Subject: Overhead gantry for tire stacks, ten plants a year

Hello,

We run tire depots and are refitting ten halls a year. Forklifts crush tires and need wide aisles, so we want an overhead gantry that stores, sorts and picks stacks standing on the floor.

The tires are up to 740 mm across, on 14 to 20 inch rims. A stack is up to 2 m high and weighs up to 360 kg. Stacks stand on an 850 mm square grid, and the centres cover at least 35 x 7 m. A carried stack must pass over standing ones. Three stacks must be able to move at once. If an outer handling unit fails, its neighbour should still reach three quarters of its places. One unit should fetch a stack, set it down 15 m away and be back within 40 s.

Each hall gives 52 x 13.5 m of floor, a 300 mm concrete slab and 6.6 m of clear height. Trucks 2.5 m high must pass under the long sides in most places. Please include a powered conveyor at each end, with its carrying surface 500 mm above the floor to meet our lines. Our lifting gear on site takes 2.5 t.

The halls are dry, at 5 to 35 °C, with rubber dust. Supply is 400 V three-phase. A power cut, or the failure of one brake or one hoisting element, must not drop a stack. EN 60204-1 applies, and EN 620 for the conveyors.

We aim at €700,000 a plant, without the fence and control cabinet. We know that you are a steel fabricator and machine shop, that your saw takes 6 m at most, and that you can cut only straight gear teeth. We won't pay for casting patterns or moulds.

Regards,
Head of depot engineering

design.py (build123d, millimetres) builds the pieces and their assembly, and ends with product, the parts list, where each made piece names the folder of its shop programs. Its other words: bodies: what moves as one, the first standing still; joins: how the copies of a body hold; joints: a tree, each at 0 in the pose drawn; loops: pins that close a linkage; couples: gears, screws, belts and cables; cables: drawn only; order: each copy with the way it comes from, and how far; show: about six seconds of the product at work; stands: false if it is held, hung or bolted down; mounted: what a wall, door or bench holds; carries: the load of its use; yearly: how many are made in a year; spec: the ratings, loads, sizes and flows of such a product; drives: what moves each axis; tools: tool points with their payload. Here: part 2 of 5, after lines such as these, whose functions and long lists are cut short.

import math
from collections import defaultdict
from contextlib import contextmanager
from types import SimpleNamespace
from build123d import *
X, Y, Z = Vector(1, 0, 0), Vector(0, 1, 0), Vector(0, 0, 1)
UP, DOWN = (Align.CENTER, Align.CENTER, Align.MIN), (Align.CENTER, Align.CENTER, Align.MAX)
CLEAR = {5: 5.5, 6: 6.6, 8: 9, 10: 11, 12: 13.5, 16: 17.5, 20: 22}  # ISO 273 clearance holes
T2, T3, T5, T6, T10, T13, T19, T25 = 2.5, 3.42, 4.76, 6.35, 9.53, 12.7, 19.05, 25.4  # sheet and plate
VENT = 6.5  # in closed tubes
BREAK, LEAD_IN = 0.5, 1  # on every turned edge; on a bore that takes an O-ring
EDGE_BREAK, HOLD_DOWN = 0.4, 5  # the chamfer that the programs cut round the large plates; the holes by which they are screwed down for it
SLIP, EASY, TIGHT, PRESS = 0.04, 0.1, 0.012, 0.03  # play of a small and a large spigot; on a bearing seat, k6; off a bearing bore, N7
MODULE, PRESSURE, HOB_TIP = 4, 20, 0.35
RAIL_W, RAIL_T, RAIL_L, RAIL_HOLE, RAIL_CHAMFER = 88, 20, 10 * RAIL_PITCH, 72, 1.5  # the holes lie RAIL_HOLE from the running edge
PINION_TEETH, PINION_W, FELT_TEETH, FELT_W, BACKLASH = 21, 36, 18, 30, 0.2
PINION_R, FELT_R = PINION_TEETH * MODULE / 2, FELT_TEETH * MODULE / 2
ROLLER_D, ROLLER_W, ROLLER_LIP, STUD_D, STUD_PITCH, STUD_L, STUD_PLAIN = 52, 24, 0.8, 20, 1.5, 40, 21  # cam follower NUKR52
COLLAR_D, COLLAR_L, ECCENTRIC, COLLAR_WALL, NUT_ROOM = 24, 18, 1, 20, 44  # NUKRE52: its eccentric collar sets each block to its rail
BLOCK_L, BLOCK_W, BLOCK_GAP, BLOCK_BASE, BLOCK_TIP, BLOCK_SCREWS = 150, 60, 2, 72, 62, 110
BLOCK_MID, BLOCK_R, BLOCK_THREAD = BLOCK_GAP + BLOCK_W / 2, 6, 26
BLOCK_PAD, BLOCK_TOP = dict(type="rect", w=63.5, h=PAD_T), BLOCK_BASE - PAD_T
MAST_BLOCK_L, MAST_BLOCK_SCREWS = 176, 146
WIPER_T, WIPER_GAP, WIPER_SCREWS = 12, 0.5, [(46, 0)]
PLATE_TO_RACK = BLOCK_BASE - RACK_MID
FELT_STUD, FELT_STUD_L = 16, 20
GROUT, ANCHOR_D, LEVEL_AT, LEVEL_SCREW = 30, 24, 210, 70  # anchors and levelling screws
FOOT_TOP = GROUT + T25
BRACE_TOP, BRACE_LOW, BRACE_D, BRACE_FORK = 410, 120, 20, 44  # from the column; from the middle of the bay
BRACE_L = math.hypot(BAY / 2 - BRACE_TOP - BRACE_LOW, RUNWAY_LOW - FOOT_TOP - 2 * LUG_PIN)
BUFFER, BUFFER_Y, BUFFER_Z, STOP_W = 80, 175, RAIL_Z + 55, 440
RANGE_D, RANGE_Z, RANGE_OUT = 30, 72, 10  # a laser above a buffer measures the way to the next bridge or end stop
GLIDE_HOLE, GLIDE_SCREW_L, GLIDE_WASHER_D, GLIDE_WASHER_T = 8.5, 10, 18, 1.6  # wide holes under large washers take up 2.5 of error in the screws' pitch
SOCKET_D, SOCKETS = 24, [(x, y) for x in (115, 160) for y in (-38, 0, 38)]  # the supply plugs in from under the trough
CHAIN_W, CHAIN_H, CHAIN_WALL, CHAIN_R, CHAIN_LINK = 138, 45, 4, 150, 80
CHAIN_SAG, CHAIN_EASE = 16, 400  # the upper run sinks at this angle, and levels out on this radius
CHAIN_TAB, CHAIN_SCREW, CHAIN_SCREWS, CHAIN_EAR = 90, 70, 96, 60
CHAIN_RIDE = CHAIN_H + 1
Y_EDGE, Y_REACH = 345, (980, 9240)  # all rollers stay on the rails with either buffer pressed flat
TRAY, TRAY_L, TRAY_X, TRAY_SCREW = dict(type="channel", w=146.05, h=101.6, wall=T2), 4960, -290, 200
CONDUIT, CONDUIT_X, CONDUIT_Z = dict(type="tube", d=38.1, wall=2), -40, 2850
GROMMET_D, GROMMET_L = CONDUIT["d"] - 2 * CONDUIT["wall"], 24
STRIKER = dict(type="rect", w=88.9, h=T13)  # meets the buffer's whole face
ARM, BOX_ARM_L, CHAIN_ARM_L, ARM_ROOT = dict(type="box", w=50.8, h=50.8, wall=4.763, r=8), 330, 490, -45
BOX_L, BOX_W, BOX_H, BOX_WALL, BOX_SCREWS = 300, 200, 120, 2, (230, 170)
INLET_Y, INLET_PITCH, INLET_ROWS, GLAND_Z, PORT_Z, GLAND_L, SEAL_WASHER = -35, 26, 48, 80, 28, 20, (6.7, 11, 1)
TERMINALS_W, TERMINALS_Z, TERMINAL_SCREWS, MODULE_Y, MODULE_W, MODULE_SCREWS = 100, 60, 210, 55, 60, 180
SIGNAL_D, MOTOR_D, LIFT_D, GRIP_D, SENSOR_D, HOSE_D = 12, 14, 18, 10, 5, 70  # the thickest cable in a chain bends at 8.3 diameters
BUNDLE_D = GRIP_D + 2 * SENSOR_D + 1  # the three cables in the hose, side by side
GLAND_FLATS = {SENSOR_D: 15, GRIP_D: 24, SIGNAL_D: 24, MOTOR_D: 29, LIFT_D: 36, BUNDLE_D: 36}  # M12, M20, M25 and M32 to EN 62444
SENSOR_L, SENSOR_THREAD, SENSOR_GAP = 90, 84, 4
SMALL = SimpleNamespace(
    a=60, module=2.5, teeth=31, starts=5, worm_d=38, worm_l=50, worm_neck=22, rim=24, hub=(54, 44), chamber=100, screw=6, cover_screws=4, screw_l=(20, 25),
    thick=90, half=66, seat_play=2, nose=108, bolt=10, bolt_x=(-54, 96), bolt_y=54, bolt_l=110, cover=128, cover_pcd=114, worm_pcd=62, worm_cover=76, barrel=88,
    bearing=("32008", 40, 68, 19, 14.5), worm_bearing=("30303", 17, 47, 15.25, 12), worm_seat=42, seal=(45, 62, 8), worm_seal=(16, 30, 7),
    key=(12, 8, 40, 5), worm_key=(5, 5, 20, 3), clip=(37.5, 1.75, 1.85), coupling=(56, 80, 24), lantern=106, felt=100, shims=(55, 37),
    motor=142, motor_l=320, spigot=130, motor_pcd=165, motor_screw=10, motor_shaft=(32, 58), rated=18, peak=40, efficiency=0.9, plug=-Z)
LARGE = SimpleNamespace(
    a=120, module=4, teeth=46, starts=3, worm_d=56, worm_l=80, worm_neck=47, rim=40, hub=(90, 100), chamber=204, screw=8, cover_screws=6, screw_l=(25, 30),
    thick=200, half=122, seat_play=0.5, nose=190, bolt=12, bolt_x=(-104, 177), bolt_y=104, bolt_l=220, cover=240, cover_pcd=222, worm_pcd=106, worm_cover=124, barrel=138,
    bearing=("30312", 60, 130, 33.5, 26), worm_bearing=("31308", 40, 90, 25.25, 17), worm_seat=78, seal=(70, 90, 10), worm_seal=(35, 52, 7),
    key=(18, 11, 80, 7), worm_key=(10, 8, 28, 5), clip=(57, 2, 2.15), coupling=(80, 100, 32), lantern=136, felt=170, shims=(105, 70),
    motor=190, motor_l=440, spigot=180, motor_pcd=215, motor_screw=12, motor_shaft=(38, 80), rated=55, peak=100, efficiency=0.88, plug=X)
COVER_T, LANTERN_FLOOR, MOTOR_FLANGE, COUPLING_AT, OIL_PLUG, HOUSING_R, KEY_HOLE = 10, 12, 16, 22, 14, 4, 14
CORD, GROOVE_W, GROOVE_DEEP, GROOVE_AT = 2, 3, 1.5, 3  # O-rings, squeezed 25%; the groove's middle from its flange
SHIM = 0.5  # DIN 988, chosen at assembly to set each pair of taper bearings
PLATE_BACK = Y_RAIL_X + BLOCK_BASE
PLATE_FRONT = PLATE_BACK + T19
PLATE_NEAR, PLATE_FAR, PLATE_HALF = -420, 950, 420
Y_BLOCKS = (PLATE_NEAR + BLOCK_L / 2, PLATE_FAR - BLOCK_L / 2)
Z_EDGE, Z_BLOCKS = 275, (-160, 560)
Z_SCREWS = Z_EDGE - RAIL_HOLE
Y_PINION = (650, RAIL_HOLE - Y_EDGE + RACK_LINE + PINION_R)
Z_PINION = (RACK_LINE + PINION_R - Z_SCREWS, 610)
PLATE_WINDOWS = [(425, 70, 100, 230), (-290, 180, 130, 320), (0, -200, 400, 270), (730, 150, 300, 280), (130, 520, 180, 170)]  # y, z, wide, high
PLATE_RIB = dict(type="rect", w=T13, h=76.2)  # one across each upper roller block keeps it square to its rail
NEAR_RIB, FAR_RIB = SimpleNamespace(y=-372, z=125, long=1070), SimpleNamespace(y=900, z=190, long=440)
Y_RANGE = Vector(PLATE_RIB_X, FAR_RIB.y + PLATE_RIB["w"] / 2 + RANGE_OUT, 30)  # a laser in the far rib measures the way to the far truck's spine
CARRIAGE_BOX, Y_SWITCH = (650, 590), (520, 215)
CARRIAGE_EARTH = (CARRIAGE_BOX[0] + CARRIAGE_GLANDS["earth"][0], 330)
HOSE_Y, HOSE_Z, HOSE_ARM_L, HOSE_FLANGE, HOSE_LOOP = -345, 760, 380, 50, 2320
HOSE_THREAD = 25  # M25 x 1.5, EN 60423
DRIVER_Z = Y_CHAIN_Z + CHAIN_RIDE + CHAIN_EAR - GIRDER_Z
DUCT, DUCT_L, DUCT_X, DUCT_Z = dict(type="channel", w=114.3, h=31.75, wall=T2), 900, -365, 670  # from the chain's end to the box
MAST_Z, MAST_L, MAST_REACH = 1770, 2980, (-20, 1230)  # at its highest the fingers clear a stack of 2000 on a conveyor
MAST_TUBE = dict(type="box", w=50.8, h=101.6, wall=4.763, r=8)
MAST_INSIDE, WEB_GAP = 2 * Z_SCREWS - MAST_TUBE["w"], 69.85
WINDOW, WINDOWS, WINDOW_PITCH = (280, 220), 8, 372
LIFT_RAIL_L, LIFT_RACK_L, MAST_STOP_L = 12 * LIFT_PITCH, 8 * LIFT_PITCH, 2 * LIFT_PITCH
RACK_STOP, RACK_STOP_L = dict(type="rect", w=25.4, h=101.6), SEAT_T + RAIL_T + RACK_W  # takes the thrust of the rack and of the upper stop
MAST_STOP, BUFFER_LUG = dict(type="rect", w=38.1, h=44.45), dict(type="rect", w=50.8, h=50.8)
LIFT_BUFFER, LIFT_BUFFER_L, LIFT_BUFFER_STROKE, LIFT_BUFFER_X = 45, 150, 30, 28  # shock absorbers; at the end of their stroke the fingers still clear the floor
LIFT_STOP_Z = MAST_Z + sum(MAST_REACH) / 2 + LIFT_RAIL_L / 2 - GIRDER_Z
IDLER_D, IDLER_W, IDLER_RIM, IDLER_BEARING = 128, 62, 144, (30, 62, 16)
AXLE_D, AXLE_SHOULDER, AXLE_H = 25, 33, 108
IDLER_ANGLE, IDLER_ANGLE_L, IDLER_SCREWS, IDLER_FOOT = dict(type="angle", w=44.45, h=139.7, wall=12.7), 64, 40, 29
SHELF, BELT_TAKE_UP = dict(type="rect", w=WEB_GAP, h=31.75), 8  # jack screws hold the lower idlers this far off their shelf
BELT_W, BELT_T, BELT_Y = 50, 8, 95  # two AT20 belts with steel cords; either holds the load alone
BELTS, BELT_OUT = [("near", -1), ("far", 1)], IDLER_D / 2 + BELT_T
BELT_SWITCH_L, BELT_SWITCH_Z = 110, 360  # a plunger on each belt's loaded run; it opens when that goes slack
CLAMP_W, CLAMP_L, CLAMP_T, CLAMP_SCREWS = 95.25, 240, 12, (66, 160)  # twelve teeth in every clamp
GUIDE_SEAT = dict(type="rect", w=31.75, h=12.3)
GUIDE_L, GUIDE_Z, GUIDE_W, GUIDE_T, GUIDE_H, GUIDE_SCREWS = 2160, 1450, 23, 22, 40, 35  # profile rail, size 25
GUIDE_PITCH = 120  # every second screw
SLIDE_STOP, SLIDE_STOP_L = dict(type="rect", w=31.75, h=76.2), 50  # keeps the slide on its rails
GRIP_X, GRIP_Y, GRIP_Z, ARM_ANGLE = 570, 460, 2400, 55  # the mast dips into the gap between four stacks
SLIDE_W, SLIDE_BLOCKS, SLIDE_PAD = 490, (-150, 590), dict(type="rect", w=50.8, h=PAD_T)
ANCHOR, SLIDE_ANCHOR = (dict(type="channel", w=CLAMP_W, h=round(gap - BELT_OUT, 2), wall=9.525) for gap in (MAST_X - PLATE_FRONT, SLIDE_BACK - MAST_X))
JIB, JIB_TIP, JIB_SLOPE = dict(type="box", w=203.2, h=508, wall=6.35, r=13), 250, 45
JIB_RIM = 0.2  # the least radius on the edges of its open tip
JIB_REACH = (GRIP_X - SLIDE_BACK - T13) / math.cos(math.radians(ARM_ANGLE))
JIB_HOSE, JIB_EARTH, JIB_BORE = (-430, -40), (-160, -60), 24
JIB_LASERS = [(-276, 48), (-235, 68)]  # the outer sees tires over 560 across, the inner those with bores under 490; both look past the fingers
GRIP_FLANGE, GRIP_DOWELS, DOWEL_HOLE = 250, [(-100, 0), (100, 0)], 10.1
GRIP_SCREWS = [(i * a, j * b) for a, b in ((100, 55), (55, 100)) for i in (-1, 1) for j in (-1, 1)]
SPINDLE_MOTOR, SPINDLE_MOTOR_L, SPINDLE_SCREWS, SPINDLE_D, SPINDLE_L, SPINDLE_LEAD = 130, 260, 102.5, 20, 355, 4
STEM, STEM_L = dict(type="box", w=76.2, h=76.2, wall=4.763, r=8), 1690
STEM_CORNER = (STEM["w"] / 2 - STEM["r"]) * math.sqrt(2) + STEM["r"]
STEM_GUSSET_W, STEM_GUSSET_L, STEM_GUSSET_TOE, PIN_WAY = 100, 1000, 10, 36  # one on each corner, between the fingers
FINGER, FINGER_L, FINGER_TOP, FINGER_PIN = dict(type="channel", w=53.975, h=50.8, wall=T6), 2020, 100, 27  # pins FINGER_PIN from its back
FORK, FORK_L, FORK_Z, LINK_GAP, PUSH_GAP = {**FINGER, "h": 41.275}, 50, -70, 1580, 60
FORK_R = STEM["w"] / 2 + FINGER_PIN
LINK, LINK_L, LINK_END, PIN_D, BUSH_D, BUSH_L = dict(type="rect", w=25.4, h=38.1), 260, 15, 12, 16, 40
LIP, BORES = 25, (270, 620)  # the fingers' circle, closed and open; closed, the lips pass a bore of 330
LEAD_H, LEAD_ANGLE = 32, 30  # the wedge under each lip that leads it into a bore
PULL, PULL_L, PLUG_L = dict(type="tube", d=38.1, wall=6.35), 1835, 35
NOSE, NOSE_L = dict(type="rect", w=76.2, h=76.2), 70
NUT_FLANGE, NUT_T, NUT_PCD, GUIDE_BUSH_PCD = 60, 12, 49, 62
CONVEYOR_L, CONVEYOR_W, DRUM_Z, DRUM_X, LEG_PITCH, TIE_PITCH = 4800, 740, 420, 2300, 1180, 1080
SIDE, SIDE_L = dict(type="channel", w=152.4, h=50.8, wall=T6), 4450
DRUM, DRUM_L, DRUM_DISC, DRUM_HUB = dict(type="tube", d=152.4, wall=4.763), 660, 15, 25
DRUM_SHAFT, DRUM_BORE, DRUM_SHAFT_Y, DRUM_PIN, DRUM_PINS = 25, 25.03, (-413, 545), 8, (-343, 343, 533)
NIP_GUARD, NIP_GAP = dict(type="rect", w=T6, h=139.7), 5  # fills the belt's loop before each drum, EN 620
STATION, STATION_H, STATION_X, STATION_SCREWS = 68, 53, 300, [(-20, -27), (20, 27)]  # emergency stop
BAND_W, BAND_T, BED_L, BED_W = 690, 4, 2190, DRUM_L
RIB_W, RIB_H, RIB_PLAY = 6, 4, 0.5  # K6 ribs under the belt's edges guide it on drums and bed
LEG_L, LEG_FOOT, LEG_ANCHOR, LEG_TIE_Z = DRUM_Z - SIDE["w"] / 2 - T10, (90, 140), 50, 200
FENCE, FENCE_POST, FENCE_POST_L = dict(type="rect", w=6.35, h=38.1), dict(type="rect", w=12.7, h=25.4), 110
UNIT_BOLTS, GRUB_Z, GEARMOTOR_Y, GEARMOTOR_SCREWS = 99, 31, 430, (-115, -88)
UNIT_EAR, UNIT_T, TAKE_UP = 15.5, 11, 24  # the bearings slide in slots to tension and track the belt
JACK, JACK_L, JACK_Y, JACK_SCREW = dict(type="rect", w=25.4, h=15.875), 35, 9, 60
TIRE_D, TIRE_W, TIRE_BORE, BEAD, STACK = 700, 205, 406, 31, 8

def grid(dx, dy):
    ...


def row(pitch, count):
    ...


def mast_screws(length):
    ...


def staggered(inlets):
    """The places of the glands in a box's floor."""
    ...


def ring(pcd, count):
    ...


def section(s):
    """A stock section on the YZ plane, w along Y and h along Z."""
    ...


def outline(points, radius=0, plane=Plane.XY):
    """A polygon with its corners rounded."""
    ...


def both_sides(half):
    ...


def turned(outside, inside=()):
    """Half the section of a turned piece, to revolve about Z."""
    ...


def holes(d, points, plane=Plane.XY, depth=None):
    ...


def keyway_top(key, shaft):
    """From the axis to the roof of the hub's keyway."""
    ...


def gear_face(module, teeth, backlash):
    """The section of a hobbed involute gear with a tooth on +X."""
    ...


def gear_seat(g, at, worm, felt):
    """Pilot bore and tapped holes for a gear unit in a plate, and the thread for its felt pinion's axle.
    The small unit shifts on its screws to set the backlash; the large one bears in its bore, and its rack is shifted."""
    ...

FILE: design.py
# ---------------------------------------------------------------- carriage, mast and slide

def make_carriage_plate():
    motor, gear_top = Y_PINION[1] + SMALL.a, Z_PINION[1] + LARGE.felt + 35
    bay, box_y, box_top = Y_PINION[0] + SMALL.half + SMALL.lantern - 28, CARRIAGE_BOX[0], CARRIAGE_BOX[1] + BOX_W / 2 + 10
    block_y, block_top = Z_EDGE + BLOCK_W + 25, Z_BLOCKS[1] + MAST_BLOCK_L / 2 + 20
    with BuildPart() as plate:
        with BuildSketch():
            add(outline([(PLATE_NEAR, -PLATE_HALF), (PLATE_FAR, -PLATE_HALF), (PLATE_FAR, motor - 82), (bay, motor - 82), (bay, motor + 82), (PLATE_FAR, motor + 82),
                         (PLATE_FAR, PLATE_HALF), (box_y + 160, PLATE_HALF), (box_y + 160, box_top), (box_y - 160, box_top), (box_y - 160, PLATE_HALF - 28),
                         (block_y, PLATE_HALF - 28), (block_y, block_top), (80, block_top), (10, gear_top), (PLATE_NEAR, gear_top)], 10))
            for y, z, wide, high in PLATE_WINDOWS:
                with Locations((y, z)):
                    RectangleRounded(wide, high, 25, mode=Mode.SUBTRACT)
            with Locations((box_y, CARRIAGE_BOX[1] - INLET_Y)):  # cables into the box
                RectangleRounded(4 * INLET_PITCH + 50, INLET_ROWS + 50, 12, mode=Mode.SUBTRACT)
        extrude(amount=T19 / 2, both=True)
        holes(CLEAR[16], [(y + dy, z) for y in Y_BLOCKS for dy in row(BLOCK_SCREWS, 2) for z in row(2 * (Y_EDGE + BLOCK_MID), 2)])
        holes(16, [(y, z + dz) for z in Z_BLOCKS for y, dz in grid(2 * (Z_EDGE + BLOCK_MID), MAST_BLOCK_SCREWS)])
        holes(16, [(Z_EDGE + BLOCK_MID, LIFT_STOP_Z + z) for z in row(BLOCK_SCREWS, 2)])  # rail brake
        gear_seat(SMALL, Y_PINION, Y, (Y_PINION[0] - SMALL.felt, Y_PINION[1] + FELT_R - PINION_R))
        gear_seat(LARGE, Z_PINION, -Y, (Z_PINION[0] + FELT_R - PINION_R, Z_PINION[1] + LARGE.felt))
        holes(18, [Y_SWITCH] + both_sides([(BELT_Y, BELT_SWITCH_Z)]))
        holes(GROMMET_D, [(HOSE_Y, HOSE_Z)])
        holes(6, grid(*BOX_SCREWS), Plane(CARRIAGE_BOX))
        holes(6, [CARRIAGE_EARTH])
    return plate.part


def make_near_rib():
    with BuildPart() as rib:
        extrude(section(PLATE_RIB), NEAR_RIB.long / 2, both=True)
    return rib.part


def make_far_rib():
    with BuildPart() as rib:
        extrude(section(PLATE_RIB), FAR_RIB.long / 2, both=True)
        holes(RANGE_D, [(Y_RANGE.Z - FAR_RIB.z, 0)], Plane.XZ)
    return rib.part


def make_striker():
    with BuildPart() as striker:
        extrude(section(STRIKER), STRIKER["w"] / 2, both=True)
    return striker.part


def make_belt_anchor(channel=ANCHOR):
    """The belt's back lies on the channel's."""
    with BuildPart() as anchor:
        extrude(section(channel), CLAMP_L / 2, both=True)
        holes(8, grid(*CLAMP_SCREWS[::-1]))
    return anchor.part


def make_slide_anchor():
    return make_belt_anchor(SLIDE_ANCHOR)


def make_buffer_lug():
    with BuildPart() as lug:
        extrude(section(BUFFER_LUG), LIFT_BUFFER_X + LIFT_BUFFER / 2)
        holes(20, [(LIFT_BUFFER_X, 0)])
    return lug.part


def make_sensor_lug():
    with BuildPart() as lug:
        with BuildSketch() as shape:
            Rectangle(PORT_Z + 18, 36, align=(Align.MIN, Align.CENTER))
            fillet(shape.vertices().group_by(Axis.X)[-1], 10)
        extrude(amount=T6 / 2, both=True)
        holes(18, [(PORT_Z, 0)])
    return lug.part


def hose_foot():
    """Where the hanging hose meets the jib."""
    return Vector(GRIP_X, GRIP_Y) + Vector(*JIB_HOSE).rotate(Axis.Z, ARM_ANGLE)


def make_hose_arm():
    with BuildPart() as arm:
        extrude(section(ARM), HOSE_ARM_L / 2, both=True)
        holes(HOSE_THREAD, [(hose_foot().X - PLATE_FRONT - HOSE_ARM_L / 2, 0)], Plane.XY.offset(ARM["h"] / 2), 10)
    return arm.part


def make_chain_driver():
    """Reaches from the carriage plate over the tray; the chain's screws lie on y = 0."""
    plate, top = PLATE_BACK - TRAY_X, DUCT_Z - DRIVER_Z
    with BuildPart() as driver:
        extrude(outline([(-CHAIN_W / 2, -20), (plate, -20), (plate, top), (DUCT_X - TRAY_X - DUCT["w"] / 2, top)]), T10 / 2, both=True)
        holes(8, [(x, 0) for x in row(CHAIN_SCREWS, 2)])
    return driver.part


def make_cable_duct():
    with BuildPart() as duct:
        extrude(section(DUCT), DUCT_L / 2, both=True)
    return duct.part


def make_mast_tube():
    with BuildPart() as tube:
        extrude(section(MAST_TUBE), MAST_L / 2, both=True)
    return tube.part


def make_mast_web():
    with BuildPart() as web:
        with BuildSketch():
            Rectangle(MAST_L, MAST_INSIDE)
            with GridLocations(WINDOW_PITCH, 1, WINDOWS, 1):
                RectangleRounded(WINDOW[1], WINDOW[0], 12, mode=Mode.SUBTRACT)
        extrude(amount=T3 / 2, both=True)
        holes(HOLD_DOWN, [(x, side * BELT_Y) for x in row(2 * WINDOW_PITCH, WINDOWS / 2) for _, side in BELTS])  # behind the belts
    return web.part


def idler_screws(y=0):
    return [(x, y + dy) for x, dy in grid(IDLER_SCREWS, 2 * (AXLE_SHOULDER + IDLER_FOOT))]


def make_idler_shelf():
    with BuildPart() as shelf:
        extrude(section(SHELF), MAST_INSIDE / 2, both=True)
        holes(10, both_sides([(y, x) for x, y in idler_screws(BELT_Y)]))
    return shelf.part


def make_guide_seat():
    with BuildPart() as seat:
        extrude(section(GUIDE_SEAT), GUIDE_L / 2, both=True)
        holes(6, [(x, 0) for x in row(GUIDE_PITCH, GUIDE_L / GUIDE_PITCH)])
    return seat.part


def make_mast_stop():
    with BuildPart() as stop:
        extrude(section(MAST_STOP), MAST_STOP_L / 2, both=True)
        holes(CLEAR[10], [(x, 0) for x in mast_screws(MAST_STOP_L)])
    return stop.part


def make_rack_stop():
    with BuildPart() as stop:
        extrude(section(RACK_STOP), RACK_STOP_L / 2, both=True)
    return stop.part


def make_slide_stop():
    with BuildPart() as stop:
        extrude(section(SLIDE_STOP), SLIDE_STOP_L / 2, both=True)
    return stop.part


def make_idler_bracket():
    with BuildPart() as bracket:
        extrude(section(IDLER_ANGLE), IDLER_ANGLE_L / 2, both=True)
        holes(AXLE_D, [(0, AXLE_H)], Plane.XZ)
        holes(CLEAR[10], [(x, IDLER_FOOT) for x in row(IDLER_SCREWS, 2)])
        holes(10, [(0, IDLER_FOOT)])  # jack screw
    return bracket.part


def idler_steps():
    _, seat, wide = IDLER_BEARING
    rim = (IDLER_W - BELT_W - 1) / 2
    return [(IDLER_RIM, rim), (IDLER_D, IDLER_W - 2 * rim), (IDLER_RIM, rim)], [(seat - PRESS, wide), (seat - 6, IDLER_W - 2 * wide), (seat - PRESS, wide)]


def make_idler():
    with BuildPart() as idler:
        revolve(turned(*idler_steps()), Axis.Z)
    return idler.part


def axle_steps():
    bore, _, wide = IDLER_BEARING
    end = [(AXLE_D + TIGHT, IDLER_ANGLE["wall"]), (bore + TIGHT, AXLE_SHOULDER - IDLER_W / 2 + wide)]
    return end + [(bore + 6, IDLER_W - 2 * wide)] + end[::-1]


def make_idler_axle():
    with BuildPart() as axle:
        revolve(turned(axle_steps()), Axis.Z)
    return axle.part


def make_slide_plate():
    low, high = SLIDE_BLOCKS[0] - 45, SLIDE_BLOCKS[1] + 45
    with BuildPart() as plate:
        with BuildSketch():
            add(outline(both_sides([(SLIDE_W / 2, low), (SLIDE_W / 2, high)]), 12))
            with Locations((0, -70), (0, 300)):
                RectangleRounded(80, 150, 20, mode=Mode.SUBTRACT)
        extrude(amount=T13 / 2, both=True)
        holes(CLEAR[6], [(y + dy, z + dz) for y in (-Z_SCREWS, Z_SCREWS) for z in SLIDE_BLOCKS for dy, dz in grid(GUIDE_SCREWS, GUIDE_SCREWS)])
    return plate.part


def make_slide_pad():
    with BuildPart() as pad:
        extrude(section(SLIDE_PAD), 30, both=True)
        holes(CLEAR[6], grid(GUIDE_SCREWS, GUIDE_SCREWS))
    return pad.part


def make_jib():
    """The gripper hangs under the origin; the root is mitred onto the slide, and the tip slopes, with its rim rounded."""
    floor, tip = Plane.XY.offset(-JIB["h"] / 2), Plane((JIB_TIP, 0, -JIB["h"] / 2), z_dir=-X.rotate(Axis.Y, -JIB_SLOPE))
    with BuildPart() as jib:
        extrude(section(JIB), 2 * JIB_REACH, both=True)
        split(bisect_by=Plane((-JIB_REACH, 0, 0), z_dir=X.rotate(Axis.Z, -ARM_ANGLE)))
        split(bisect_by=tip)
        fillet(jib.faces().filter_by(tip).edges(), JIB_RIM)
        holes(JIB_BORE, [(0, 0)], floor, 12)
        holes(CLEAR[8], grid(SPINDLE_SCREWS, SPINDLE_SCREWS), floor, 12)
        holes(HOSE_THREAD, [JIB_HOSE], floor, 12)
        holes(18, JIB_LASERS, floor, 12)
        holes(6, [JIB_EARTH], floor, 12)
    return jib.part


def make_left_jib():
    with BuildPart() as jib:
        add(make_jib())
        mirror(about=Plane.XZ, mode=Mode.REPLACE)
    return jib.part


# ---------------------------------------------------------------- gripper

def make_gripper_pad():
    with BuildPart() as pad:
        with BuildSketch():
            RectangleRounded(GRIP_FLANGE, GRIP_FLANGE, 30)
        extrude(amount=T19 / 2, both=True)
        holes(SPINDLE_D + 6, [(0, 0)])
        holes(12, GRIP_SCREWS)
        holes(10, GRIP_DOWELS)
        holes(8, grid(SPINDLE_SCREWS, SPINDLE_SCREWS))
    return pad.part


def make_stem_flange():
    with BuildPart() as flange:
        with BuildSketch():
            RectangleRounded(GRIP_FLANGE, GRIP_FLANGE, 30)
        extrude(amount=T19 / 2, both=True)
        holes(NUT_FLANGE + 4, [(0, 0)])
        holes(CLEAR[12], GRIP_SCREWS)
        holes(DOWEL_HOLE, GRIP_DOWELS)
    return flange.part


def make_stem():
    with BuildPart() as stem:
        extrude(section(STEM), STEM_L / 2, both=True)
    return stem.part


def make_stem_gusset():
    """The stem's corner lies on x = 0 and its flange on y = 0. An upper link's pin goes in through the hole."""
    toe = STEM_GUSSET_TOE
    with BuildPart() as gusset:
        extrude(outline([(toe, 0), (STEM_GUSSET_W, 0), (STEM_GUSSET_W, -toe), (toe, -STEM_GUSSET_L), (0, -STEM_GUSSET_L), (0, -toe)]), T6 / 2, both=True)
        holes(PIN_WAY, [(FORK_R * math.sqrt(2) - STEM_CORNER, FORK_Z + T19)])
    return gusset.part


def make_stem_end():
    with BuildPart() as plate:
        with BuildSketch():
            RectangleRounded(STEM["w"], STEM["h"], STEM["r"])
        extrude(amount=T13 / 2, both=True)
        holes(46.4, [(0, 0)])
        holes(5, ring(GUIDE_BUSH_PCD, 4))
    return plate.part


def guide_bush_steps():
    return [(GUIDE_BUSH_PCD + 12, 6), (46, 34)], [(PULL["d"] + 0.3, 40)]


def make_guide_bush():
    with BuildPart() as bush:
        revolve(turned(*guide_bush_steps()), Axis.Z)
        holes(CLEAR[5], ring(GUIDE_BUSH_PCD, 4))
    return bush.part


def make_fork():
    with BuildPart() as fork:
        extrude(section(FORK), FORK_L / 2, both=True)
        holes(PIN_D, [(0, FINGER_PIN)], Plane.XZ)
    return fork.part


def make_finger():
    with BuildPart() as finger:
        extrude(section(FINGER), FINGER_L / 2, both=True)
        holes(PIN_D, [(FINGER_L / 2 - FINGER_TOP - down, FINGER_PIN) for down in (0, LINK_GAP, LINK_GAP + PUSH_GAP)], Plane.XZ)
    return finger.part


def make_finger_lip():
    with BuildPart() as lip:
        with BuildSketch() as shape:
            with Locations((LIP, 0)):
                Rectangle(FINGER["h"] + LIP, FINGER["w"], align=(Align.MAX, Align.CENTER))
            fillet(shape.vertices().group_by(Axis.X)[-1], 15)
        extrude(amount=T10 / 2, both=True)
    return lip.part


def make_lip_wedge():
    foot = LIP - LEAD_H * math.tan(math.radians(LEAD_ANGLE))
    with BuildPart() as wedge:
        with BuildSketch() as shape:
            Polygon((LIP, 0), (-FINGER["h"], 0), (-FINGER["h"] / 2, -LEAD_H), (foot, -LEAD_H), align=None)
            fillet(shape.vertices().group_by(Axis.Y)[0], 8)
        extrude(amount=T19 / 2, both=True)
    return wedge.part


def make_link():
    with BuildPart() as link:
        extrude(section(LINK), LINK_L / 2 + LINK_END, both=True)
        holes(BUSH_D, [(x, 0) for x in row(LINK_L, 2)])
    return link.part


def make_pull_tube():
    with BuildPart() as tube:
        extrude(section(PULL), PULL_L / 2, both=True)
    return tube.part


def pull_flange_steps():
    return [(PULL["d"], PLUG_L - NUT_T), (NUT_FLANGE, NUT_T)], [(SPINDLE_D + 4, PLUG_L)]


def make_pull_flange():
    with BuildPart() as flange:
        revolve(turned(*pull_flange_steps()), Axis.Z)
        holes(5, ring(NUT_PCD, 4))
    return flange.part


def make_pull_end():
    with BuildPart() as end:
        with BuildSketch(Plane.YZ):
            Circle(PULL["d"] / 2)
        extrude(amount=PLUG_L / 2, both=True)
        holes(16, [(0, 0)], Plane.YZ)
    return end.part


def make_nose():
    with BuildPart() as nose:
        extrude(section(NOSE), NOSE_L / 2, both=True)
        holes(CLEAR[16], [(0, 0)], Plane.YZ)
    return nose.part


# ---------------------------------------------------------------- conveyors

def make_conveyor_side():
    """The web lies on z = 0, and +Y is up."""
    with BuildPart() as side:
        extrude(section(SIDE), SIDE_L / 2, both=True)
        holes(6, both_sides([(DRUM_X + x, SIDE["h"] / 2) for x in GEARMOTOR_SCREWS]), Plane.XZ.offset(-SIDE["w"] / 2), 12)
        holes(5, STATION_SCREWS, Plane((-STATION_X, 0)))
    return side.part


def make_drum_cheek():
    """Carries on the side's web; the drum's axis is at the origin."""
    with BuildPart() as cheek:
        with BuildSketch() as shape:
            with Locations((SIDE_L / 2 - DRUM_X, 0)):
                Rectangle((CONVEYOR_L - SIDE_L) / 2, SIDE["w"], align=(Align.MIN, Align.CENTER))
            fillet(shape.vertices().group_by(Axis.X)[-1], 12)
            SlotCenterToCenter(TAKE_UP, DRUM_SHAFT + 5, mode=Mode.SUBTRACT)
            with GridLocations(UNIT_BOLTS, 1, 2, 1):
                SlotCenterToCenter(TAKE_UP, CLEAR[10], mode=Mode.SUBTRACT)
        extrude(amount=T6 / 2, both=True)
    return cheek.part


def make_jack_lug():
    with BuildPart() as lug:
        extrude(section(JACK), JACK_L / 2, both=True)
        holes(10, [(JACK_Y - JACK_L / 2, 0)])
    return lug.part


def make_conveyor_leg(length=LEG_L):
    with BuildPart() as leg:
        extrude(section(ARM), length / 2, both=True)
        holes(VENT, [(0, 0)], Plane.XY.offset(ARM["h"] / 2), 10)
    return leg.part


def make_conveyor_tie():
    return make_conveyor_leg(CONVEYOR_W)


def make_leg_plate():
    with BuildPart() as plate:
        with BuildSketch():
            RectangleRounded(*LEG_FOOT, 8)
        extrude(amount=T10 / 2, both=True)
        holes(14, [(0, LEG_ANCHOR)])
    return plate.part


def make_slider_bed():
    with BuildPart() as bed:
        with BuildSketch():
            RectangleRounded(BED_L - 4, BED_W, 5)
        extrude(amount=T5 / 2, both=True)
    return bed.part


def make_nip_guard():
    with BuildPart() as guard:
        extrude(section(NIP_GUARD), CONVEYOR_W / 2, both=True)
    return guard.part


def make_side_guide():
    with BuildPart() as guide:
        extrude(section(FENCE), CONVEYOR_L / 2, both=True)
    return guide.part


def make_guide_post():
    with BuildPart() as post:
        extrude(section(FENCE_POST), FENCE_POST_L / 2, both=True)
    return post.part


def make_drum_shell():
    with BuildPart() as shell:
        extrude(section(DRUM), DRUM_L / 2, both=True)
    return shell.part


def drum_disc_steps():
    return [(DRUM["d"] - 2 * DRUM["wall"] - 0.3, DRUM_DISC), (45, DRUM_HUB)], [(DRUM_BORE, DRUM_DISC + DRUM_HUB)]


def make_drum_disc():
    with BuildPart() as disc:
        revolve(turned(*drum_disc_steps()), Axis.Z)
        holes(DRUM_PIN, [(0, DRUM_PINS[1] - DRUM_L / 2 + DRUM_DISC)], Plane.YZ)
    return disc.part


def make_drum_shaft(end=DRUM_SHAFT_Y[1]):
    with BuildPart() as shaft:
        with BuildSketch(Plane.YZ.offset(DRUM_SHAFT_Y[0])):
            Circle(DRUM_SHAFT / 2)
        extrude(amount=end - DRUM_SHAFT_Y[0])
        holes(DRUM_PIN, [(x, 0) for x in DRUM_PINS if x < end])
    return shaft.part


def make_tail_shaft():
    """Ends flush with its bearings."""
    return make_drum_shaft(-DRUM_SHAFT_Y[0])


# ---------------------------------------------------------------- bought parts

HEXAGON = {5: (8, 4.7), 6: (10, 5.2), 10: (16, 8.4), 12: (18, 10.8), 16: (24, 14.8), 20: (30, 18), 24: (36, 21.5)}  # across flats, a nut's height
SOCKET = {5: 4, 6: 5, 8: 6, 10: 8, 12: 10, 16: 14}


def hexagon(flats, z=0):
    with BuildSketch(Plane.XY.offset(z)) as sketch:
        RegularPolygon(flats / 2, 6, major_radius=False)
    return sketch.sketch


def make_cap_screw(d, length):
    with BuildPart() as screw:
        Cylinder((1.5 * d + (d < 12)) / 2, d, align=UP)
        Cylinder(d / 2, length, align=DOWN)
        extrude(hexagon(SOCKET[d], d), -0.55 * d, mode=Mode.SUBTRACT)
    return screw.part


def make_glide_screw():
    """A cap screw with a captive large washer, ISO 10644; the washer bears on z = 0."""
    with BuildPart() as screw:
        Cylinder(GLIDE_WASHER_D / 2, GLIDE_WASHER_T, align=UP)
        add(Pos(0, 0, GLIDE_WASHER_T) * make_cap_screw(6, GLIDE_SCREW_L))
    return screw.part


def make_set_screw(d, length):
    with BuildPart() as screw:
        Cylinder(d / 2, length, align=DOWN)
        extrude(hexagon(d / 2), -0.4 * d, mode=Mode.SUBTRACT)
    return screw.part


def make_bolt(d, length):
    with BuildPart() as bolt:
        extrude(hexagon(HEXAGON[d][0]), 0.625 * d)
        Cylinder(d / 2, length, align=DOWN)
    return bolt.part


def make_nut(d, insert=True):
    with BuildPart() as nut:
        extrude(hexagon(HEXAGON[d][0]), HEXAGON[d][1])
        if insert:
            Cylinder(0.47 * HEXAGON[d][0], HEXAGON[d][1] + 0.3 * d, align=UP)
        Hole(d / 2)
    return nut.part


def make_floor_anchor(d=ANCHOR_D, grip=FOOT_TOP):
    """A floor anchor with its nut and washer, drawn and weighed only down to the floor at z = 0"""
    with BuildPart() as anchor:
        Cylinder(d / 2, grip + 1.6 * d, align=UP)
        with Locations((0, 0, grip)):
            Cylinder(0.92 * d, d / 6, align=UP)
        extrude(hexagon(HEXAGON[d][0], grip + d / 6), HEXAGON[d][1])
    return anchor.part


def make_grout_bed(size, anchors, screws=()):
    with BuildPart() as bed:
        Box(*size, GROUT, align=UP)
        holes(ANCHOR_D + 0.1, anchors)
        if screws:
            holes(20.5, screws)
    return bed.part


def make_tension_rod():
    with BuildPart() as rod:
        Cylinder(BRACE_D / 2, BRACE_L - 190)
        extrude(hexagon(32), 80, both=True)  # turnbuckle
        with Locations(*[Rot(turn, 0, 0) * Pos(0, 0, BRACE_L / 2 + 25) for turn in (0, 180)]):
            Box(BRACE_FORK, BRACE_FORK, 130, align=DOWN)
            Box(BRACE_FORK, T13 + 1, 100, align=DOWN, mode=Mode.SUBTRACT)
        holes(BRACE_D, [(0, z) for z in row(BRACE_L, 2)], Plane.XZ)
    return rod.part


def make_pin(d, grip, groove, clip):
    with BuildPart() as pin:
        Cylinder(0.75 * d, 4, align=DOWN)
        Cylinder((d - SLIP) / 2, grip + 0.2, align=UP)
        Cylinder(groove / 2, grip + 3, align=UP)
        with Locations((0, 0, grip + clip + 0.3)):
            Cylinder((d - SLIP) / 2, 3, align=UP)
        chamfer(pin.edges().sort_by(Axis.Z)[-1], 1)
    return pin.part


def make_circlip(groove, thick):
    with BuildPart() as clip:
        with BuildSketch():
            Circle(groove * 0.56 + 2)
            Circle(groove / 2, mode=Mode.SUBTRACT)
            Rectangle(groove, 2, align=(Align.MIN, Align.CENTER), mode=Mode.SUBTRACT)
        extrude(amount=thick)
    return clip.part


def make_sleeve(bore, outside, length):
    """A bush or a spring pin."""
    with BuildPart() as sleeve:
        Cylinder(outside / 2, length)
        chamfer(sleeve.edges().filter_by(GeomType.CIRCLE), BREAK)
        Hole(bore / 2)
    return sleeve.part


def make_o_ring(bore):
    """As it lies in its groove, before the bore squeezes it."""
    with BuildPart() as seal:
        Torus(bore / 2 - GROOVE_DEEP + CORD / 2, CORD / 2)
    return seal.part


def make_shim_ring(inside, outside):
    with BuildPart() as shim:
        Cylinder(outside / 2 - EASY, SHIM, align=UP)
        Hole(inside / 2)
    return shim.part


def make_seal_washer():
    inside, outside, thick = SEAL_WASHER
    with BuildPart() as washer:
        Cylinder(outside / 2, thick, align=UP)
        Hole(inside / 2)
    return washer.part


def make_earth_lug():
    with BuildPart() as lug:
        Cylinder(5.5, 1, align=UP)
        Box(12, 6, 1, align=(Align.MIN, Align.CENTER, Align.MIN))
        with Locations((10, 0, 0)):  # crimp
            Box(8, 6, 6, align=(Align.MIN, Align.CENTER, Align.MIN))
        Hole(3.25)
    return lug.part


def make_dowel(d, length):
    with BuildPart() as dowel:
        Cylinder(d / 2, length, align=UP)
        chamfer(dowel.edges().filter_by(GeomType.CIRCLE), 1)
    return dowel.part


def make_buffer():
    with BuildPart() as buffer:
        Cylinder(BUFFER / 2, BUFFER, align=UP)
        fillet(buffer.edges().sort_by(Axis.Z)[-1], BUFFER / 8)
        Cylinder(6, 18, align=DOWN)
    return buffer.part

def make_lift_buffer():
    """A shock absorber: cylinder, rod and button as one piece"""
    with BuildPart() as absorber:
        revolve(turned([(LIFT_BUFFER, LIFT_BUFFER_L - LIFT_BUFFER_STROKE - 12), (14, LIFT_BUFFER_STROKE), (20, 12)]), Axis.Z)
        Cylinder(10, 22, align=DOWN)
    return absorber.part


def make_track_roller(eccentric=False):
    """Stud, rollers and outer ring as one piece"""
    top = ROLLER_W + 2 * ROLLER_LIP
    with BuildPart() as roller:
        Cylinder(STUD_D / 2, STUD_L, align=DOWN)
        if eccentric:
            with Locations((ECCENTRIC, 0)):
                Cylinder((COLLAR_D - SLIP) / 2, COLLAR_L, align=DOWN)
            extrude(hexagon(10, -STUD_L), 6, mode=Mode.SUBTRACT)
        Cylinder(18, top, align=UP)
        with Locations((0, 0, top / 2)):
            Cylinder(ROLLER_D / 2, ROLLER_W)
        extrude(hexagon(10, top), -6, mode=Mode.SUBTRACT)
    return roller.part


def make_rail_wiper():
    with BuildPart() as wiper:
        with BuildSketch(Plane.YZ):
            with Locations((16, 0)):
                RectangleRounded(78, 56, 5)
            with Locations((WIPER_GAP, 0)):
                Rectangle(RAIL_W, RAIL_T + 2 * WIPER_GAP, align=(Align.MAX, Align.CENTER), mode=Mode.SUBTRACT)
        extrude(amount=WIPER_T / 2, both=True)
        holes(CLEAR[5], WIPER_SCREWS, Plane.YZ)
    return wiper.part


def make_rail_brake():
    with BuildPart() as brake:
        with Locations((0, BLOCK_MID, BLOCK_TOP)):
            Box(BLOCK_L, BLOCK_W, BLOCK_TOP + BLOCK_TIP, align=DOWN)
        Box(110, 44, 100)  # jaws, drawn released
        with Locations((0, 1, 0)):
            Box(BLOCK_L, RAIL_W, RAIL_T + 0.6, align=(Align.CENTER, Align.MAX, Align.CENTER), mode=Mode.SUBTRACT)
        holes(CLEAR[16], [(x, BLOCK_MID) for x in row(BLOCK_SCREWS, 2)])
    return brake.part


def raceway(size, z):
    """Radius of a taper roller bearing's outer race at z from the cup's back."""
    _, bore, outside, _, _ = size
    return outside / 2 - 0.2 * (outside - bore) + 0.24 * z


def make_bearing_cup(size):
    _, _, outside, _, wide = size
    with BuildPart() as cup:
        revolve(outline([(raceway(size, 0), 0), (outside / 2 - 1, 0), (outside / 2, 1), (outside / 2, wide), (raceway(size, wide), wide)], plane=Plane.XZ), Axis.Z)
    return cup.part


def make_bearing_cone(size):
    """The inner ring with the envelope of its rollers."""
    _, bore, outside, high, wide = size
    rib = bore / 2 + 0.14 * (outside - bore)
    with BuildPart() as cone:
        revolve(outline([(bore / 2 + 0.6, 0), (rib, 0), (rib, 2), (raceway(size, 2) - 0.03, 2), (raceway(size, wide) - 0.03, wide), (rib + 3, wide + 1), (rib + 3, high),
                         (bore / 2 + 0.6, high), (bore / 2, high - 0.6), (bore / 2, 0.6)], plane=Plane.XZ), Axis.Z)
    return cone.part


def make_idler_bearing_ring(outer):
    bore, outside, wide = IDLER_BEARING
    mid = (bore + outside) / 4
    seat, edge, land, track = (outside / 2, -1, mid + 3, mid + 5.02) if outer else (bore / 2, 1, mid - 3, mid + 5)
    half = 4.02 if outer else 4
    side = [(seat, wide / 2 - 1), (seat + edge, wide / 2), (land, wide / 2), (land, half), (track, half)]
    with BuildPart() as race:
        revolve(outline(side + [(r, -z) for r, z in reversed(side)], plane=Plane.XZ), Axis.Z)
    return race.part


def make_shaft_seal(size):
    bore, outside, wide = size
    r, rim = bore / 2, outside / 2
    with BuildPart() as seal:
        revolve(outline([(r + 2, 0), (rim, 0), (rim, wide - 0.6), (rim - 0.6, wide), (rim - 2, wide), (rim - 2, 2), (r + 3, 2), (r + 2, wide - 1), (r, wide - 1.5), (r, wide - 2.5)], plane=Plane.XZ), Axis.Z)
    return seal.part


def make_key(size):
    with BuildPart() as key:
        with BuildSketch():
            SlotOverall(size[2], size[0])
        extrude(amount=size[1])
    return key.part


def make_coupling(g):
    outside, length, hub = g.coupling
    with BuildPart() as coupling:
        bellows = [(outside - 2 - 8 * (k % 2 == 0), (length - hub - 34) / 7) for k in range(7)]
        revolve(turned([(outside, hub), *bellows, (outside, 34)], [(g.worm_seal[0], hub), (g.motor_shaft[0] + 4, length - hub - 34), (g.motor_shaft[0], 34)]), Axis.Z)
        Box(keyway_top(g.worm_key, g.worm_seal[0]), g.worm_key[0], hub, align=(Align.MIN, Align.CENTER, Align.MIN), mode=Mode.SUBTRACT)
        with Locations((0, 0, hub / 2 - 2), (0, 0, length - hub / 2 + 2)):  # slits of the clamp hubs
            Box(1.5, outside, hub, align=(Align.CENTER, Align.MIN, Align.CENTER), mode=Mode.SUBTRACT)
    return coupling.part


def plug_root(g):
    """Where the motor's angled plug turns; its cable leaves 70 further along g.plug."""
    return Vector(g.motor / 2 + 28, 0, g.motor_l - 75)


def make_servo_motor(g):
    with BuildPart() as motor:
        with BuildSketch():
            RectangleRounded(g.motor, g.motor, 8)
        extrude(amount=MOTOR_FLANGE)
        with BuildSketch() as body:
            Rectangle(g.motor, g.motor)
            chamfer(body.vertices(), 0.3 * g.motor)
        extrude(amount=g.motor_l - 45)
        Cylinder(0.42 * g.motor, g.motor_l, align=UP)  # brake and encoder
        fillet(motor.edges().sort_by(Axis.Z)[-1], 8)
        Cylinder(g.spigot / 2, 3.5, align=DOWN)
        holes(CLEAR[g.motor_screw], ring(g.motor_pcd, 4))
        with Locations(Plane(plug_root(g) + X * 16, z_dir=X)):
            Cylinder(17, 50, align=DOWN)
        with Locations(Plane(plug_root(g), z_dir=g.plug)):
            Cylinder(14, 70, align=UP)
        Cylinder(g.motor_shaft[0] / 2 + 0.03, 60, mode=Mode.SUBTRACT)
        with Locations((0, 0, 29.95)):
            Cylinder(0.28 * g.motor + 0.5, g.motor_l - 119.9, align=UP, mode=Mode.SUBTRACT)
    return motor.part


def make_servo_rotor(g):
    with BuildPart() as rotor:
        with Locations((0, 0, 30)):
            Cylinder(g.motor_shaft[0] / 2, g.motor_shaft[1] + 30, align=DOWN)
            Cylinder(0.28 * g.motor, g.motor_l - 120, align=UP)
        chamfer(rotor.edges().sort_by(Axis.Z)[0], 1)
    return rotor.part


def make_oil_plug():
    with BuildPart() as plug:
        Cylinder(9.5, 5, align=UP)
        Cylinder(OIL_PLUG / 2, 12, align=DOWN)
        extrude(hexagon(6, 5), -7, mode=Mode.SUBTRACT)
    return plug.part


def make_breather():
    with BuildPart() as breather:
        extrude(hexagon(19), 7)
        Cylinder(7, 17, align=UP)
        Cylinder(OIL_PLUG / 2, 12, align=DOWN)
        holes(3, [(0, 0)], Plane.XY.offset(13), 25)
        holes(2, [(0, 11)], Plane.XZ)
    return breather.part


def make_felt_pinion():
    with BuildPart() as pinion:
        extrude(gear_face(MODULE, FELT_TEETH, 2 * BACKLASH).moved(Pos(0, 0, -FELT_W / 2)), FELT_W, dir=Z)
        Hole(6.05)
    return pinion.part


def make_felt_axle():
    side = FELT_W / 2 + 0.2
    with BuildPart() as axle:
        revolve(outline([(0, -side - 2), (12, -side - 2), (12, -side), (6, -side), (6, side), (0, side)], plane=Plane.XZ), Axis.Z)
        extrude(hexagon(24, side), PLATE_TO_RACK - side)
        with Locations((0, 0, PLATE_TO_RACK)):
            Cylinder(FELT_STUD / 2, FELT_STUD_L, align=UP)
        holes(10, [(0, 0)], Plane.XY.offset(PLATE_TO_RACK + FELT_STUD_L), 14)
    return axle.part


def make_lubricator():
    with BuildPart() as cartridge:
        extrude(hexagon(22), 12)
        with Locations((0, 0, 12)):
            Cylinder(25, 90, align=UP)
        fillet(cartridge.edges().sort_by(Axis.Z)[-1], 6)
        Cylinder(5, 12, align=DOWN)
    return cartridge.part


def make_sensor(d=18):
    """A threaded barrel, its sensing face on z = 0."""
    with BuildPart() as sensor:
        Cylinder(d / 2, SENSOR_THREAD, align=UP)
        Cylinder(6, SENSOR_L, align=UP)
    return sensor.part


def make_sensor_nut(d, high):
    with BuildPart() as nut:
        extrude(hexagon(d + 6), high)
        Hole(d / 2)
    return nut.part


def make_belt_switch():
    """The taut belt holds the sprung plunger in; its tip lies on z = 0."""
    with BuildPart() as switch:
        Cylinder(4, BELT_SWITCH_L - SENSOR_L, align=UP)
        with Locations((0, 0, BELT_SWITCH_L - SENSOR_L)):
            add(make_sensor())
    return switch.part


def make_stop_station():
    with BuildPart() as box:
        with BuildSketch():
            RectangleRounded(STATION, STATION, 5)
        extrude(amount=STATION_H)
        with Locations(*[(x, y, STATION_H) for x, y in STATION_SCREWS]):
            CounterBoreHole(CLEAR[5] / 2, 5, STATION_H - 5)
        holes(22.3, [(0, 0)], Plane.XY.offset(STATION_H), 20)
    return box.part


def make_stop_button():
    with BuildPart() as button:
        revolve(turned([(22, 20), (30, 20), (40, 19)]), Axis.Z)
    return button.part


def make_profile_rail(length=GUIDE_L, play=0):
    w, h = GUIDE_W / 2 + play, GUIDE_T
    with BuildPart() as rail:
        extrude(outline(both_sides([(w, 0), (w, 0.45 * h), (w - 3.2, 0.58 * h), (w - 3.2, 0.68 * h), (w, 0.8 * h), (w, h + play)]), plane=Plane.YZ), length / 2, both=True)
        if not play:
            with Locations(*[(x, 0, h) for x in row(GUIDE_PITCH, length / GUIDE_PITCH)]):
                CounterBoreHole(3.5, 5.5, 9)
    return rail.part


def make_profile_carriage():
    with BuildPart() as carriage:
        with Locations((0, 0, 5.5)):
            Box(58, 48, GUIDE_H - 5.5, align=UP)
            Box(84, 46, GUIDE_H - 7, align=UP)
        add(make_profile_rail(84, 0.05), mode=Mode.SUBTRACT)
        holes(6, grid(GUIDE_SCREWS, GUIDE_SCREWS), Plane.XY.offset(GUIDE_H), 9)
    return carriage.part


def make_belt(centres, wheel, thick, wide):
    """A belt along X round two wheels, without its teeth or the joint of its ends"""
    with BuildPart() as belt:
        with BuildSketch():
            SlotCenterToCenter(centres, wheel + 2 * thick)
            SlotCenterToCenter(centres, wheel, mode=Mode.SUBTRACT)
        extrude(amount=wide / 2, both=True)
    return belt.part


def make_conveyor_belt():
    with BuildPart() as belt:
        add(make_belt(2 * DRUM_X, DRUM["d"], BAND_T, BAND_W))
        with Locations(*[(0, 0, z) for z in row(DRUM_L + RIB_W + 2 * RIB_PLAY, 2)]):
            add(make_belt(2 * DRUM_X, DRUM["d"] - 2 * RIB_H, RIB_H, RIB_W))
    return belt.part


def make_belt_clamp():
    """Its lands bear on the anchor. The teeth between them are not drawn"""
    with BuildPart() as clamp:
        Box(CLAMP_W, CLAMP_L, BELT_T + CLAMP_T, align=UP)
        Box(BELT_W + 1, CLAMP_L, BELT_T, align=UP, mode=Mode.SUBTRACT)
        holes(CLEAR[8], grid(*CLAMP_SCREWS))
    return clamp.part


def make_spindle_motor():
    with BuildPart() as motor:
        with BuildSketch():
            RectangleRounded(SPINDLE_MOTOR, SPINDLE_MOTOR, 6)
        extrude(amount=12)
        Cylinder(60, SPINDLE_MOTOR_L, align=UP)
        fillet(motor.edges().sort_by(Axis.Z)[-1], 6)
        with Locations(Plane((0, 0, SPINDLE_MOTOR_L - 50), z_dir=-X)):  # plug
            Cylinder(12, 90, align=UP)
        holes(CLEAR[8], grid(SPINDLE_SCREWS, SPINDLE_SCREWS))
        Cylinder(SPINDLE_D / 2 + 0.03, 30, align=UP, mode=Mode.SUBTRACT)
        with Locations((0, 0, 29.95)):
            Cylinder(32.5, 120.1, align=UP, mode=Mode.SUBTRACT)
    return motor.part


def make_spindle():
    with BuildPart() as spindle:
        with Locations((0, 0, 30)):
            Cylinder(SPINDLE_D / 2, SPINDLE_L + 30, align=DOWN)
            Cylinder(32, 120, align=UP)
        chamfer(spindle.edges().sort_by(Axis.Z)[0], 2)
    return spindle.part


def make_spindle_nut():
    with BuildPart() as nut:
        revolve(turned([(NUT_FLANGE, NUT_T), (32, 32)], [(SPINDLE_D + 0.1, NUT_T + 32)]), Axis.Z)
        holes(CLEAR[5], ring(NUT_PCD, 4))
    return nut.part


def make_grommet():
    with BuildPart() as grommet:
        Cylinder(CONDUIT["d"] / 2, 3, align=UP)
        Cylinder(GROMMET_D / 2, GROMMET_L, align=DOWN)
        Hole(12)
    return grommet.part


def make_hose_flange():
    with BuildPart() as flange:
        Cylinder(HOSE_D / 2 + 7, HOSE_FLANGE, align=UP)
        chamfer(flange.edges().sort_by(Axis.Z)[0], 16)
        Cylinder(HOSE_THREAD / 2, 7, align=DOWN)
        Hole(BUNDLE_D / 2)
    return flange.part


def gland(plane, d):
    extrude(plane * hexagon(GLAND_FLATS[d]), GLAND_L)
    holes(d + 0.4, [(0, 0)], plane, GLAND_L)


def make_terminal_box(glands, ports, inlets, hand):
    with BuildPart() as box:
        with BuildSketch():
            RectangleRounded(BOX_L, BOX_W, 6)
        extrude(amount=BOX_H)
        offset(amount=-BOX_WALL, openings=box.faces().sort_by(Axis.Z)[-1])
        for x, d in glands.values():
            gland(Plane((hand * x, BOX_W / 2, GLAND_Z), x_dir=Z, z_dir=Y), d)
        for x in ports.values():
            gland(Plane((hand * x, BOX_W / 2, PORT_Z), x_dir=Z, z_dir=Y), SENSOR_D)
        for name, (x, y) in staggered(inlets).items():
            gland(Plane((hand * x, y, BOX_WALL)), inlets[name])
        holes(CLEAR[6], grid(*BOX_SCREWS))
        studs = both_sides([(TERMINAL_SCREWS / 2, INLET_Y), (MODULE_SCREWS / 2, MODULE_Y)])
        with Locations(*studs):
            Cylinder(6, 12, align=UP)
        holes(5, studs, Plane.XY.offset(12), 10)
    return box.part


def make_box_lid():
    with BuildPart() as lid:
        with BuildSketch(Plane.XY.offset(BOX_WALL)):
            RectangleRounded(BOX_L + 2 * BOX_WALL, BOX_W + 2 * BOX_WALL, 6 + BOX_WALL)
        extrude(amount=-14)
        offset(amount=-BOX_WALL, openings=lid.faces().sort_by(Axis.Z)[0])
    return lid.part


def make_terminal_rail():
    with BuildPart() as rail:
        with Locations((0, 0, TERMINALS_Z)):
            Box(BOX_L - 24, TERMINALS_W, 36, align=UP)
            with GridLocations(12, 1, 23, 1):
                Box(10, TERMINALS_W - 30, 46, align=UP)
        for side in (-1, 1):
            with Locations((side * (TERMINAL_SCREWS / 2 - 5), 0, 12)):
                Box(30, 35, TERMINALS_Z - 12, align=UP)
        with Locations(*[(x, 0, TERMINALS_Z + 46) for x in row(TERMINAL_SCREWS, 2)]):
            CounterBoreHole(CLEAR[5] / 2, 6, TERMINALS_Z + 30)
    return rail.part


def make_io_module():
    with BuildPart() as module:
        Box(MODULE_SCREWS + 16, 40, 4, align=UP)
        Box(MODULE_SCREWS - 24, MODULE_W, 26, align=UP)
        with GridLocations(36, 28, 4, 2):
            Cylinder(7, 36, align=UP)
        holes(CLEAR[5], [(x, 0) for x in row(MODULE_SCREWS, 2)])
    return module.part


def chain_way():
    """Middle line of a chain's bend as (x, z, heading), from the end of the lower run at the origin to the start of the upper run."""
    sag = math.radians(CHAIN_SAG)
    crest = (CHAIN_R * math.sin(sag), CHAIN_R * (1 + math.cos(sag)))
    low = CHAIN_RIDE + CHAIN_EASE * (1 - math.cos(sag))
    foot = crest[0] + (crest[1] - low) / math.tan(sag)
    return [(0, 0, 180), (-CHAIN_R, CHAIN_R, 90), (*crest, -CHAIN_SAG), (foot, low, -CHAIN_SAG), (foot + CHAIN_EASE * math.sin(sag), CHAIN_RIDE, 0)]


def chain_band(high):
    with BuildSketch(Plane.XZ) as band:
        with BuildLine():
            sides = [[Vector(x, z) + Y.rotate(Axis.Z, a) * off for x, z, a in chain_way()] for off in (-high / 2, high / 2)]
            for p in sides:
                ThreePointArc(*p[:3])
                slope = Line(p[2], p[3])
                TangentArc(p[3], p[4], tangent=slope % 1)
            Line(sides[0][0], sides[1][0])
            Line(sides[0][-1], sides[1][-1])
        make_face()
    return band.sketch


def make_chain_bend():
    """The links of a gliding energy chain that are in its bend, which rolls along at half the driver's speed."""
    x, z, heading = chain_way()[2]
    with BuildPart() as chain:
        extrude(chain_band(CHAIN_H), CHAIN_W / 2, both=True)
        extrude(chain_band(CHAIN_H - 2 * CHAIN_WALL), CHAIN_W / 2 - 2 * CHAIN_WALL, both=True, mode=Mode.SUBTRACT)
        with Locations(*[Pos(x, 0, z) * Rot(0, -heading, 0) * Pos(k * CHAIN_LINK, 0, CHAIN_H / 2) for k in range(1, 10)]):
            Box(6, CHAIN_W, CHAIN_WALL, mode=Mode.SUBTRACT)
    return chain.part


def end_link():
    with BuildSketch(Plane.YZ) as link:
        Rectangle(CHAIN_W, CHAIN_H)
        Rectangle(CHAIN_W - 4 * CHAIN_WALL, CHAIN_H - 2 * CHAIN_WALL, mode=Mode.SUBTRACT)
    return link.sketch


def make_chain_moving_end():
    with BuildPart() as end:
        extrude(end_link(), -CHAIN_LINK)
        with Locations((0, 0, CHAIN_H / 2)):
            Box(6, CHAIN_W, CHAIN_EAR + 15 - CHAIN_H / 2, align=(Align.MAX, Align.CENTER, Align.MIN))
        holes(CLEAR[8], [(y, CHAIN_EAR) for y in row(CHAIN_SCREWS, 2)], Plane.YZ)
    return end.part


def make_chain_fixed_end():
    with BuildPart() as end:
        extrude(end_link(), -CHAIN_LINK)
        with Locations((0, 0, -CHAIN_H / 2)):
            Box(CHAIN_TAB, CHAIN_W - 4 * CHAIN_WALL, CHAIN_WALL, align=(Align.MIN, Align.CENTER, Align.MIN))
        holes(CLEAR[6], [(CHAIN_SCREW, y) for y in row(CHAIN_SCREWS, 2)])
    return end.part


def make_base_connector():
    """Lies under the glide bar; its sockets reach through the trough's floor."""
    with BuildPart() as connector:
        with Locations((CHAIN_TAB, 0, 0)):
            Box(95, 116, 36, align=(Align.MIN, Align.CENTER, Align.MIN))
        with Locations((CHAIN_TAB, 0, CHAIN_WALL)):
            Box(35, 116, 4, align=(Align.MAX, Align.CENTER, Align.MIN))
        with Locations(*SOCKETS):
            Cylinder(SOCKET_D / 2, 25, align=DOWN)
        holes(CLEAR[6], [(CHAIN_SCREW, y) for y in row(CHAIN_SCREWS, 2)])
    return connector.part


def make_flange_unit():
    with BuildPart() as unit:
        with BuildSketch():
            Circle(34)
            with GridLocations(UNIT_BOLTS, 1, 2, 1):
                Circle(UNIT_EAR)
            make_hull()
        extrude(amount=UNIT_T)
        Cylinder(32, 27, align=UP)
        Hole(18)
        with Locations((0, 0, 16)):
            Cylinder(23.02, 12.04, mode=Mode.SUBTRACT)
        holes(12, [(x, 0) for x in row(UNIT_BOLTS, 2)])
    return unit.part


def make_flange_unit_insert():
    with BuildPart() as insert:
        with Locations((0, 0, 2)):
            Cylinder(17.5, 34, align=UP)
        with Locations((0, 0, 16)):
            Cylinder(23, 12)
        Hole(DRUM_SHAFT / 2)
        holes(6, [(0, GRUB_Z)], Plane.YZ.offset(17.5), 8)
    return insert.part


def make_gear_motor():
    """The hollow shaft runs along Y from y = 0; the torque arm lies on the conveyor's side."""
    arm = GEARMOTOR_Y - CONVEYOR_W / 2 - SIDE["h"] / 2
    with BuildPart() as case:
        with BuildSketch(Plane.XZ):
            with Locations((0, 15)):
                RectangleRounded(130, 150, 15)
        extrude(amount=-90)
        with Locations(Plane((-65, 65, 25), z_dir=-X)):
            Cylinder(62, 220, align=UP)
        with Locations((GEARMOTOR_SCREWS[0] - 9, 10, SIDE["w"] / 2)):
            Box(110, arm + 20, 8, align=(Align.MIN, Align.MAX, Align.MIN))
        holes(CLEAR[6], [(x, -arm) for x in GEARMOTOR_SCREWS])
        holes(40.06, [(0, 0)], Plane.XZ)
        holes(81, [(0, 0)], Plane.XZ.offset(-45), 12.05)
    return case.part


def make_gear_motor_shaft():
    with BuildPart() as shaft:
        with Locations(Plane.XZ):
            Cylinder(20, DRUM_SHAFT_Y[1] - GEARMOTOR_Y, align=DOWN)
        with Locations(Plane.XZ.offset(-45)):
            Cylinder(40, 24)
        holes(DRUM_SHAFT + SLIP, [(0, 0)], Plane.XZ)
        holes(DRUM_PIN, [(0, DRUM_PINS[2] - GEARMOTOR_Y)])
    return shaft.part


def make_tire(count=1):
    """A car tire lying on z = 0, or a stack of them. Only the lowest tire is drawn hollow"""
    r, bead, top = TIRE_D / 2, TIRE_BORE / 2, count * TIRE_W
    treads = [(q, k * TIRE_W + z) for k in range(count) for q, z in ((r - 25, 0), (r, 25), (r, TIRE_W - 25))]
    hollow = [(bead, TIRE_W - BEAD), (r - 16, TIRE_W - BEAD), (r - 16, BEAD), (bead, BEAD), (bead, 0)]
    with BuildPart() as tire:
        revolve(outline(treads + [(r - 25, top), (bead, top - 15)] + hollow, plane=Plane.XZ), Axis.Z)
    return tire.part


# ---------------------------------------------------------------- where each copy stands, what it is joined to, and when it goes in

PLACES, BODIES = defaultdict(list), defaultdict(list, frame=[])
JOINS, JOINTS, COUPLES, LOOPS, DRIVES, TOOLS, CARRIES, CABLES, MOUNTED, ORDER = [], [], [], [], [], [], [], [], [], []
BENCH = [ORDER]
SHEATH, EARTH_WIRE = "black rubber", "#8fae2b plastic"
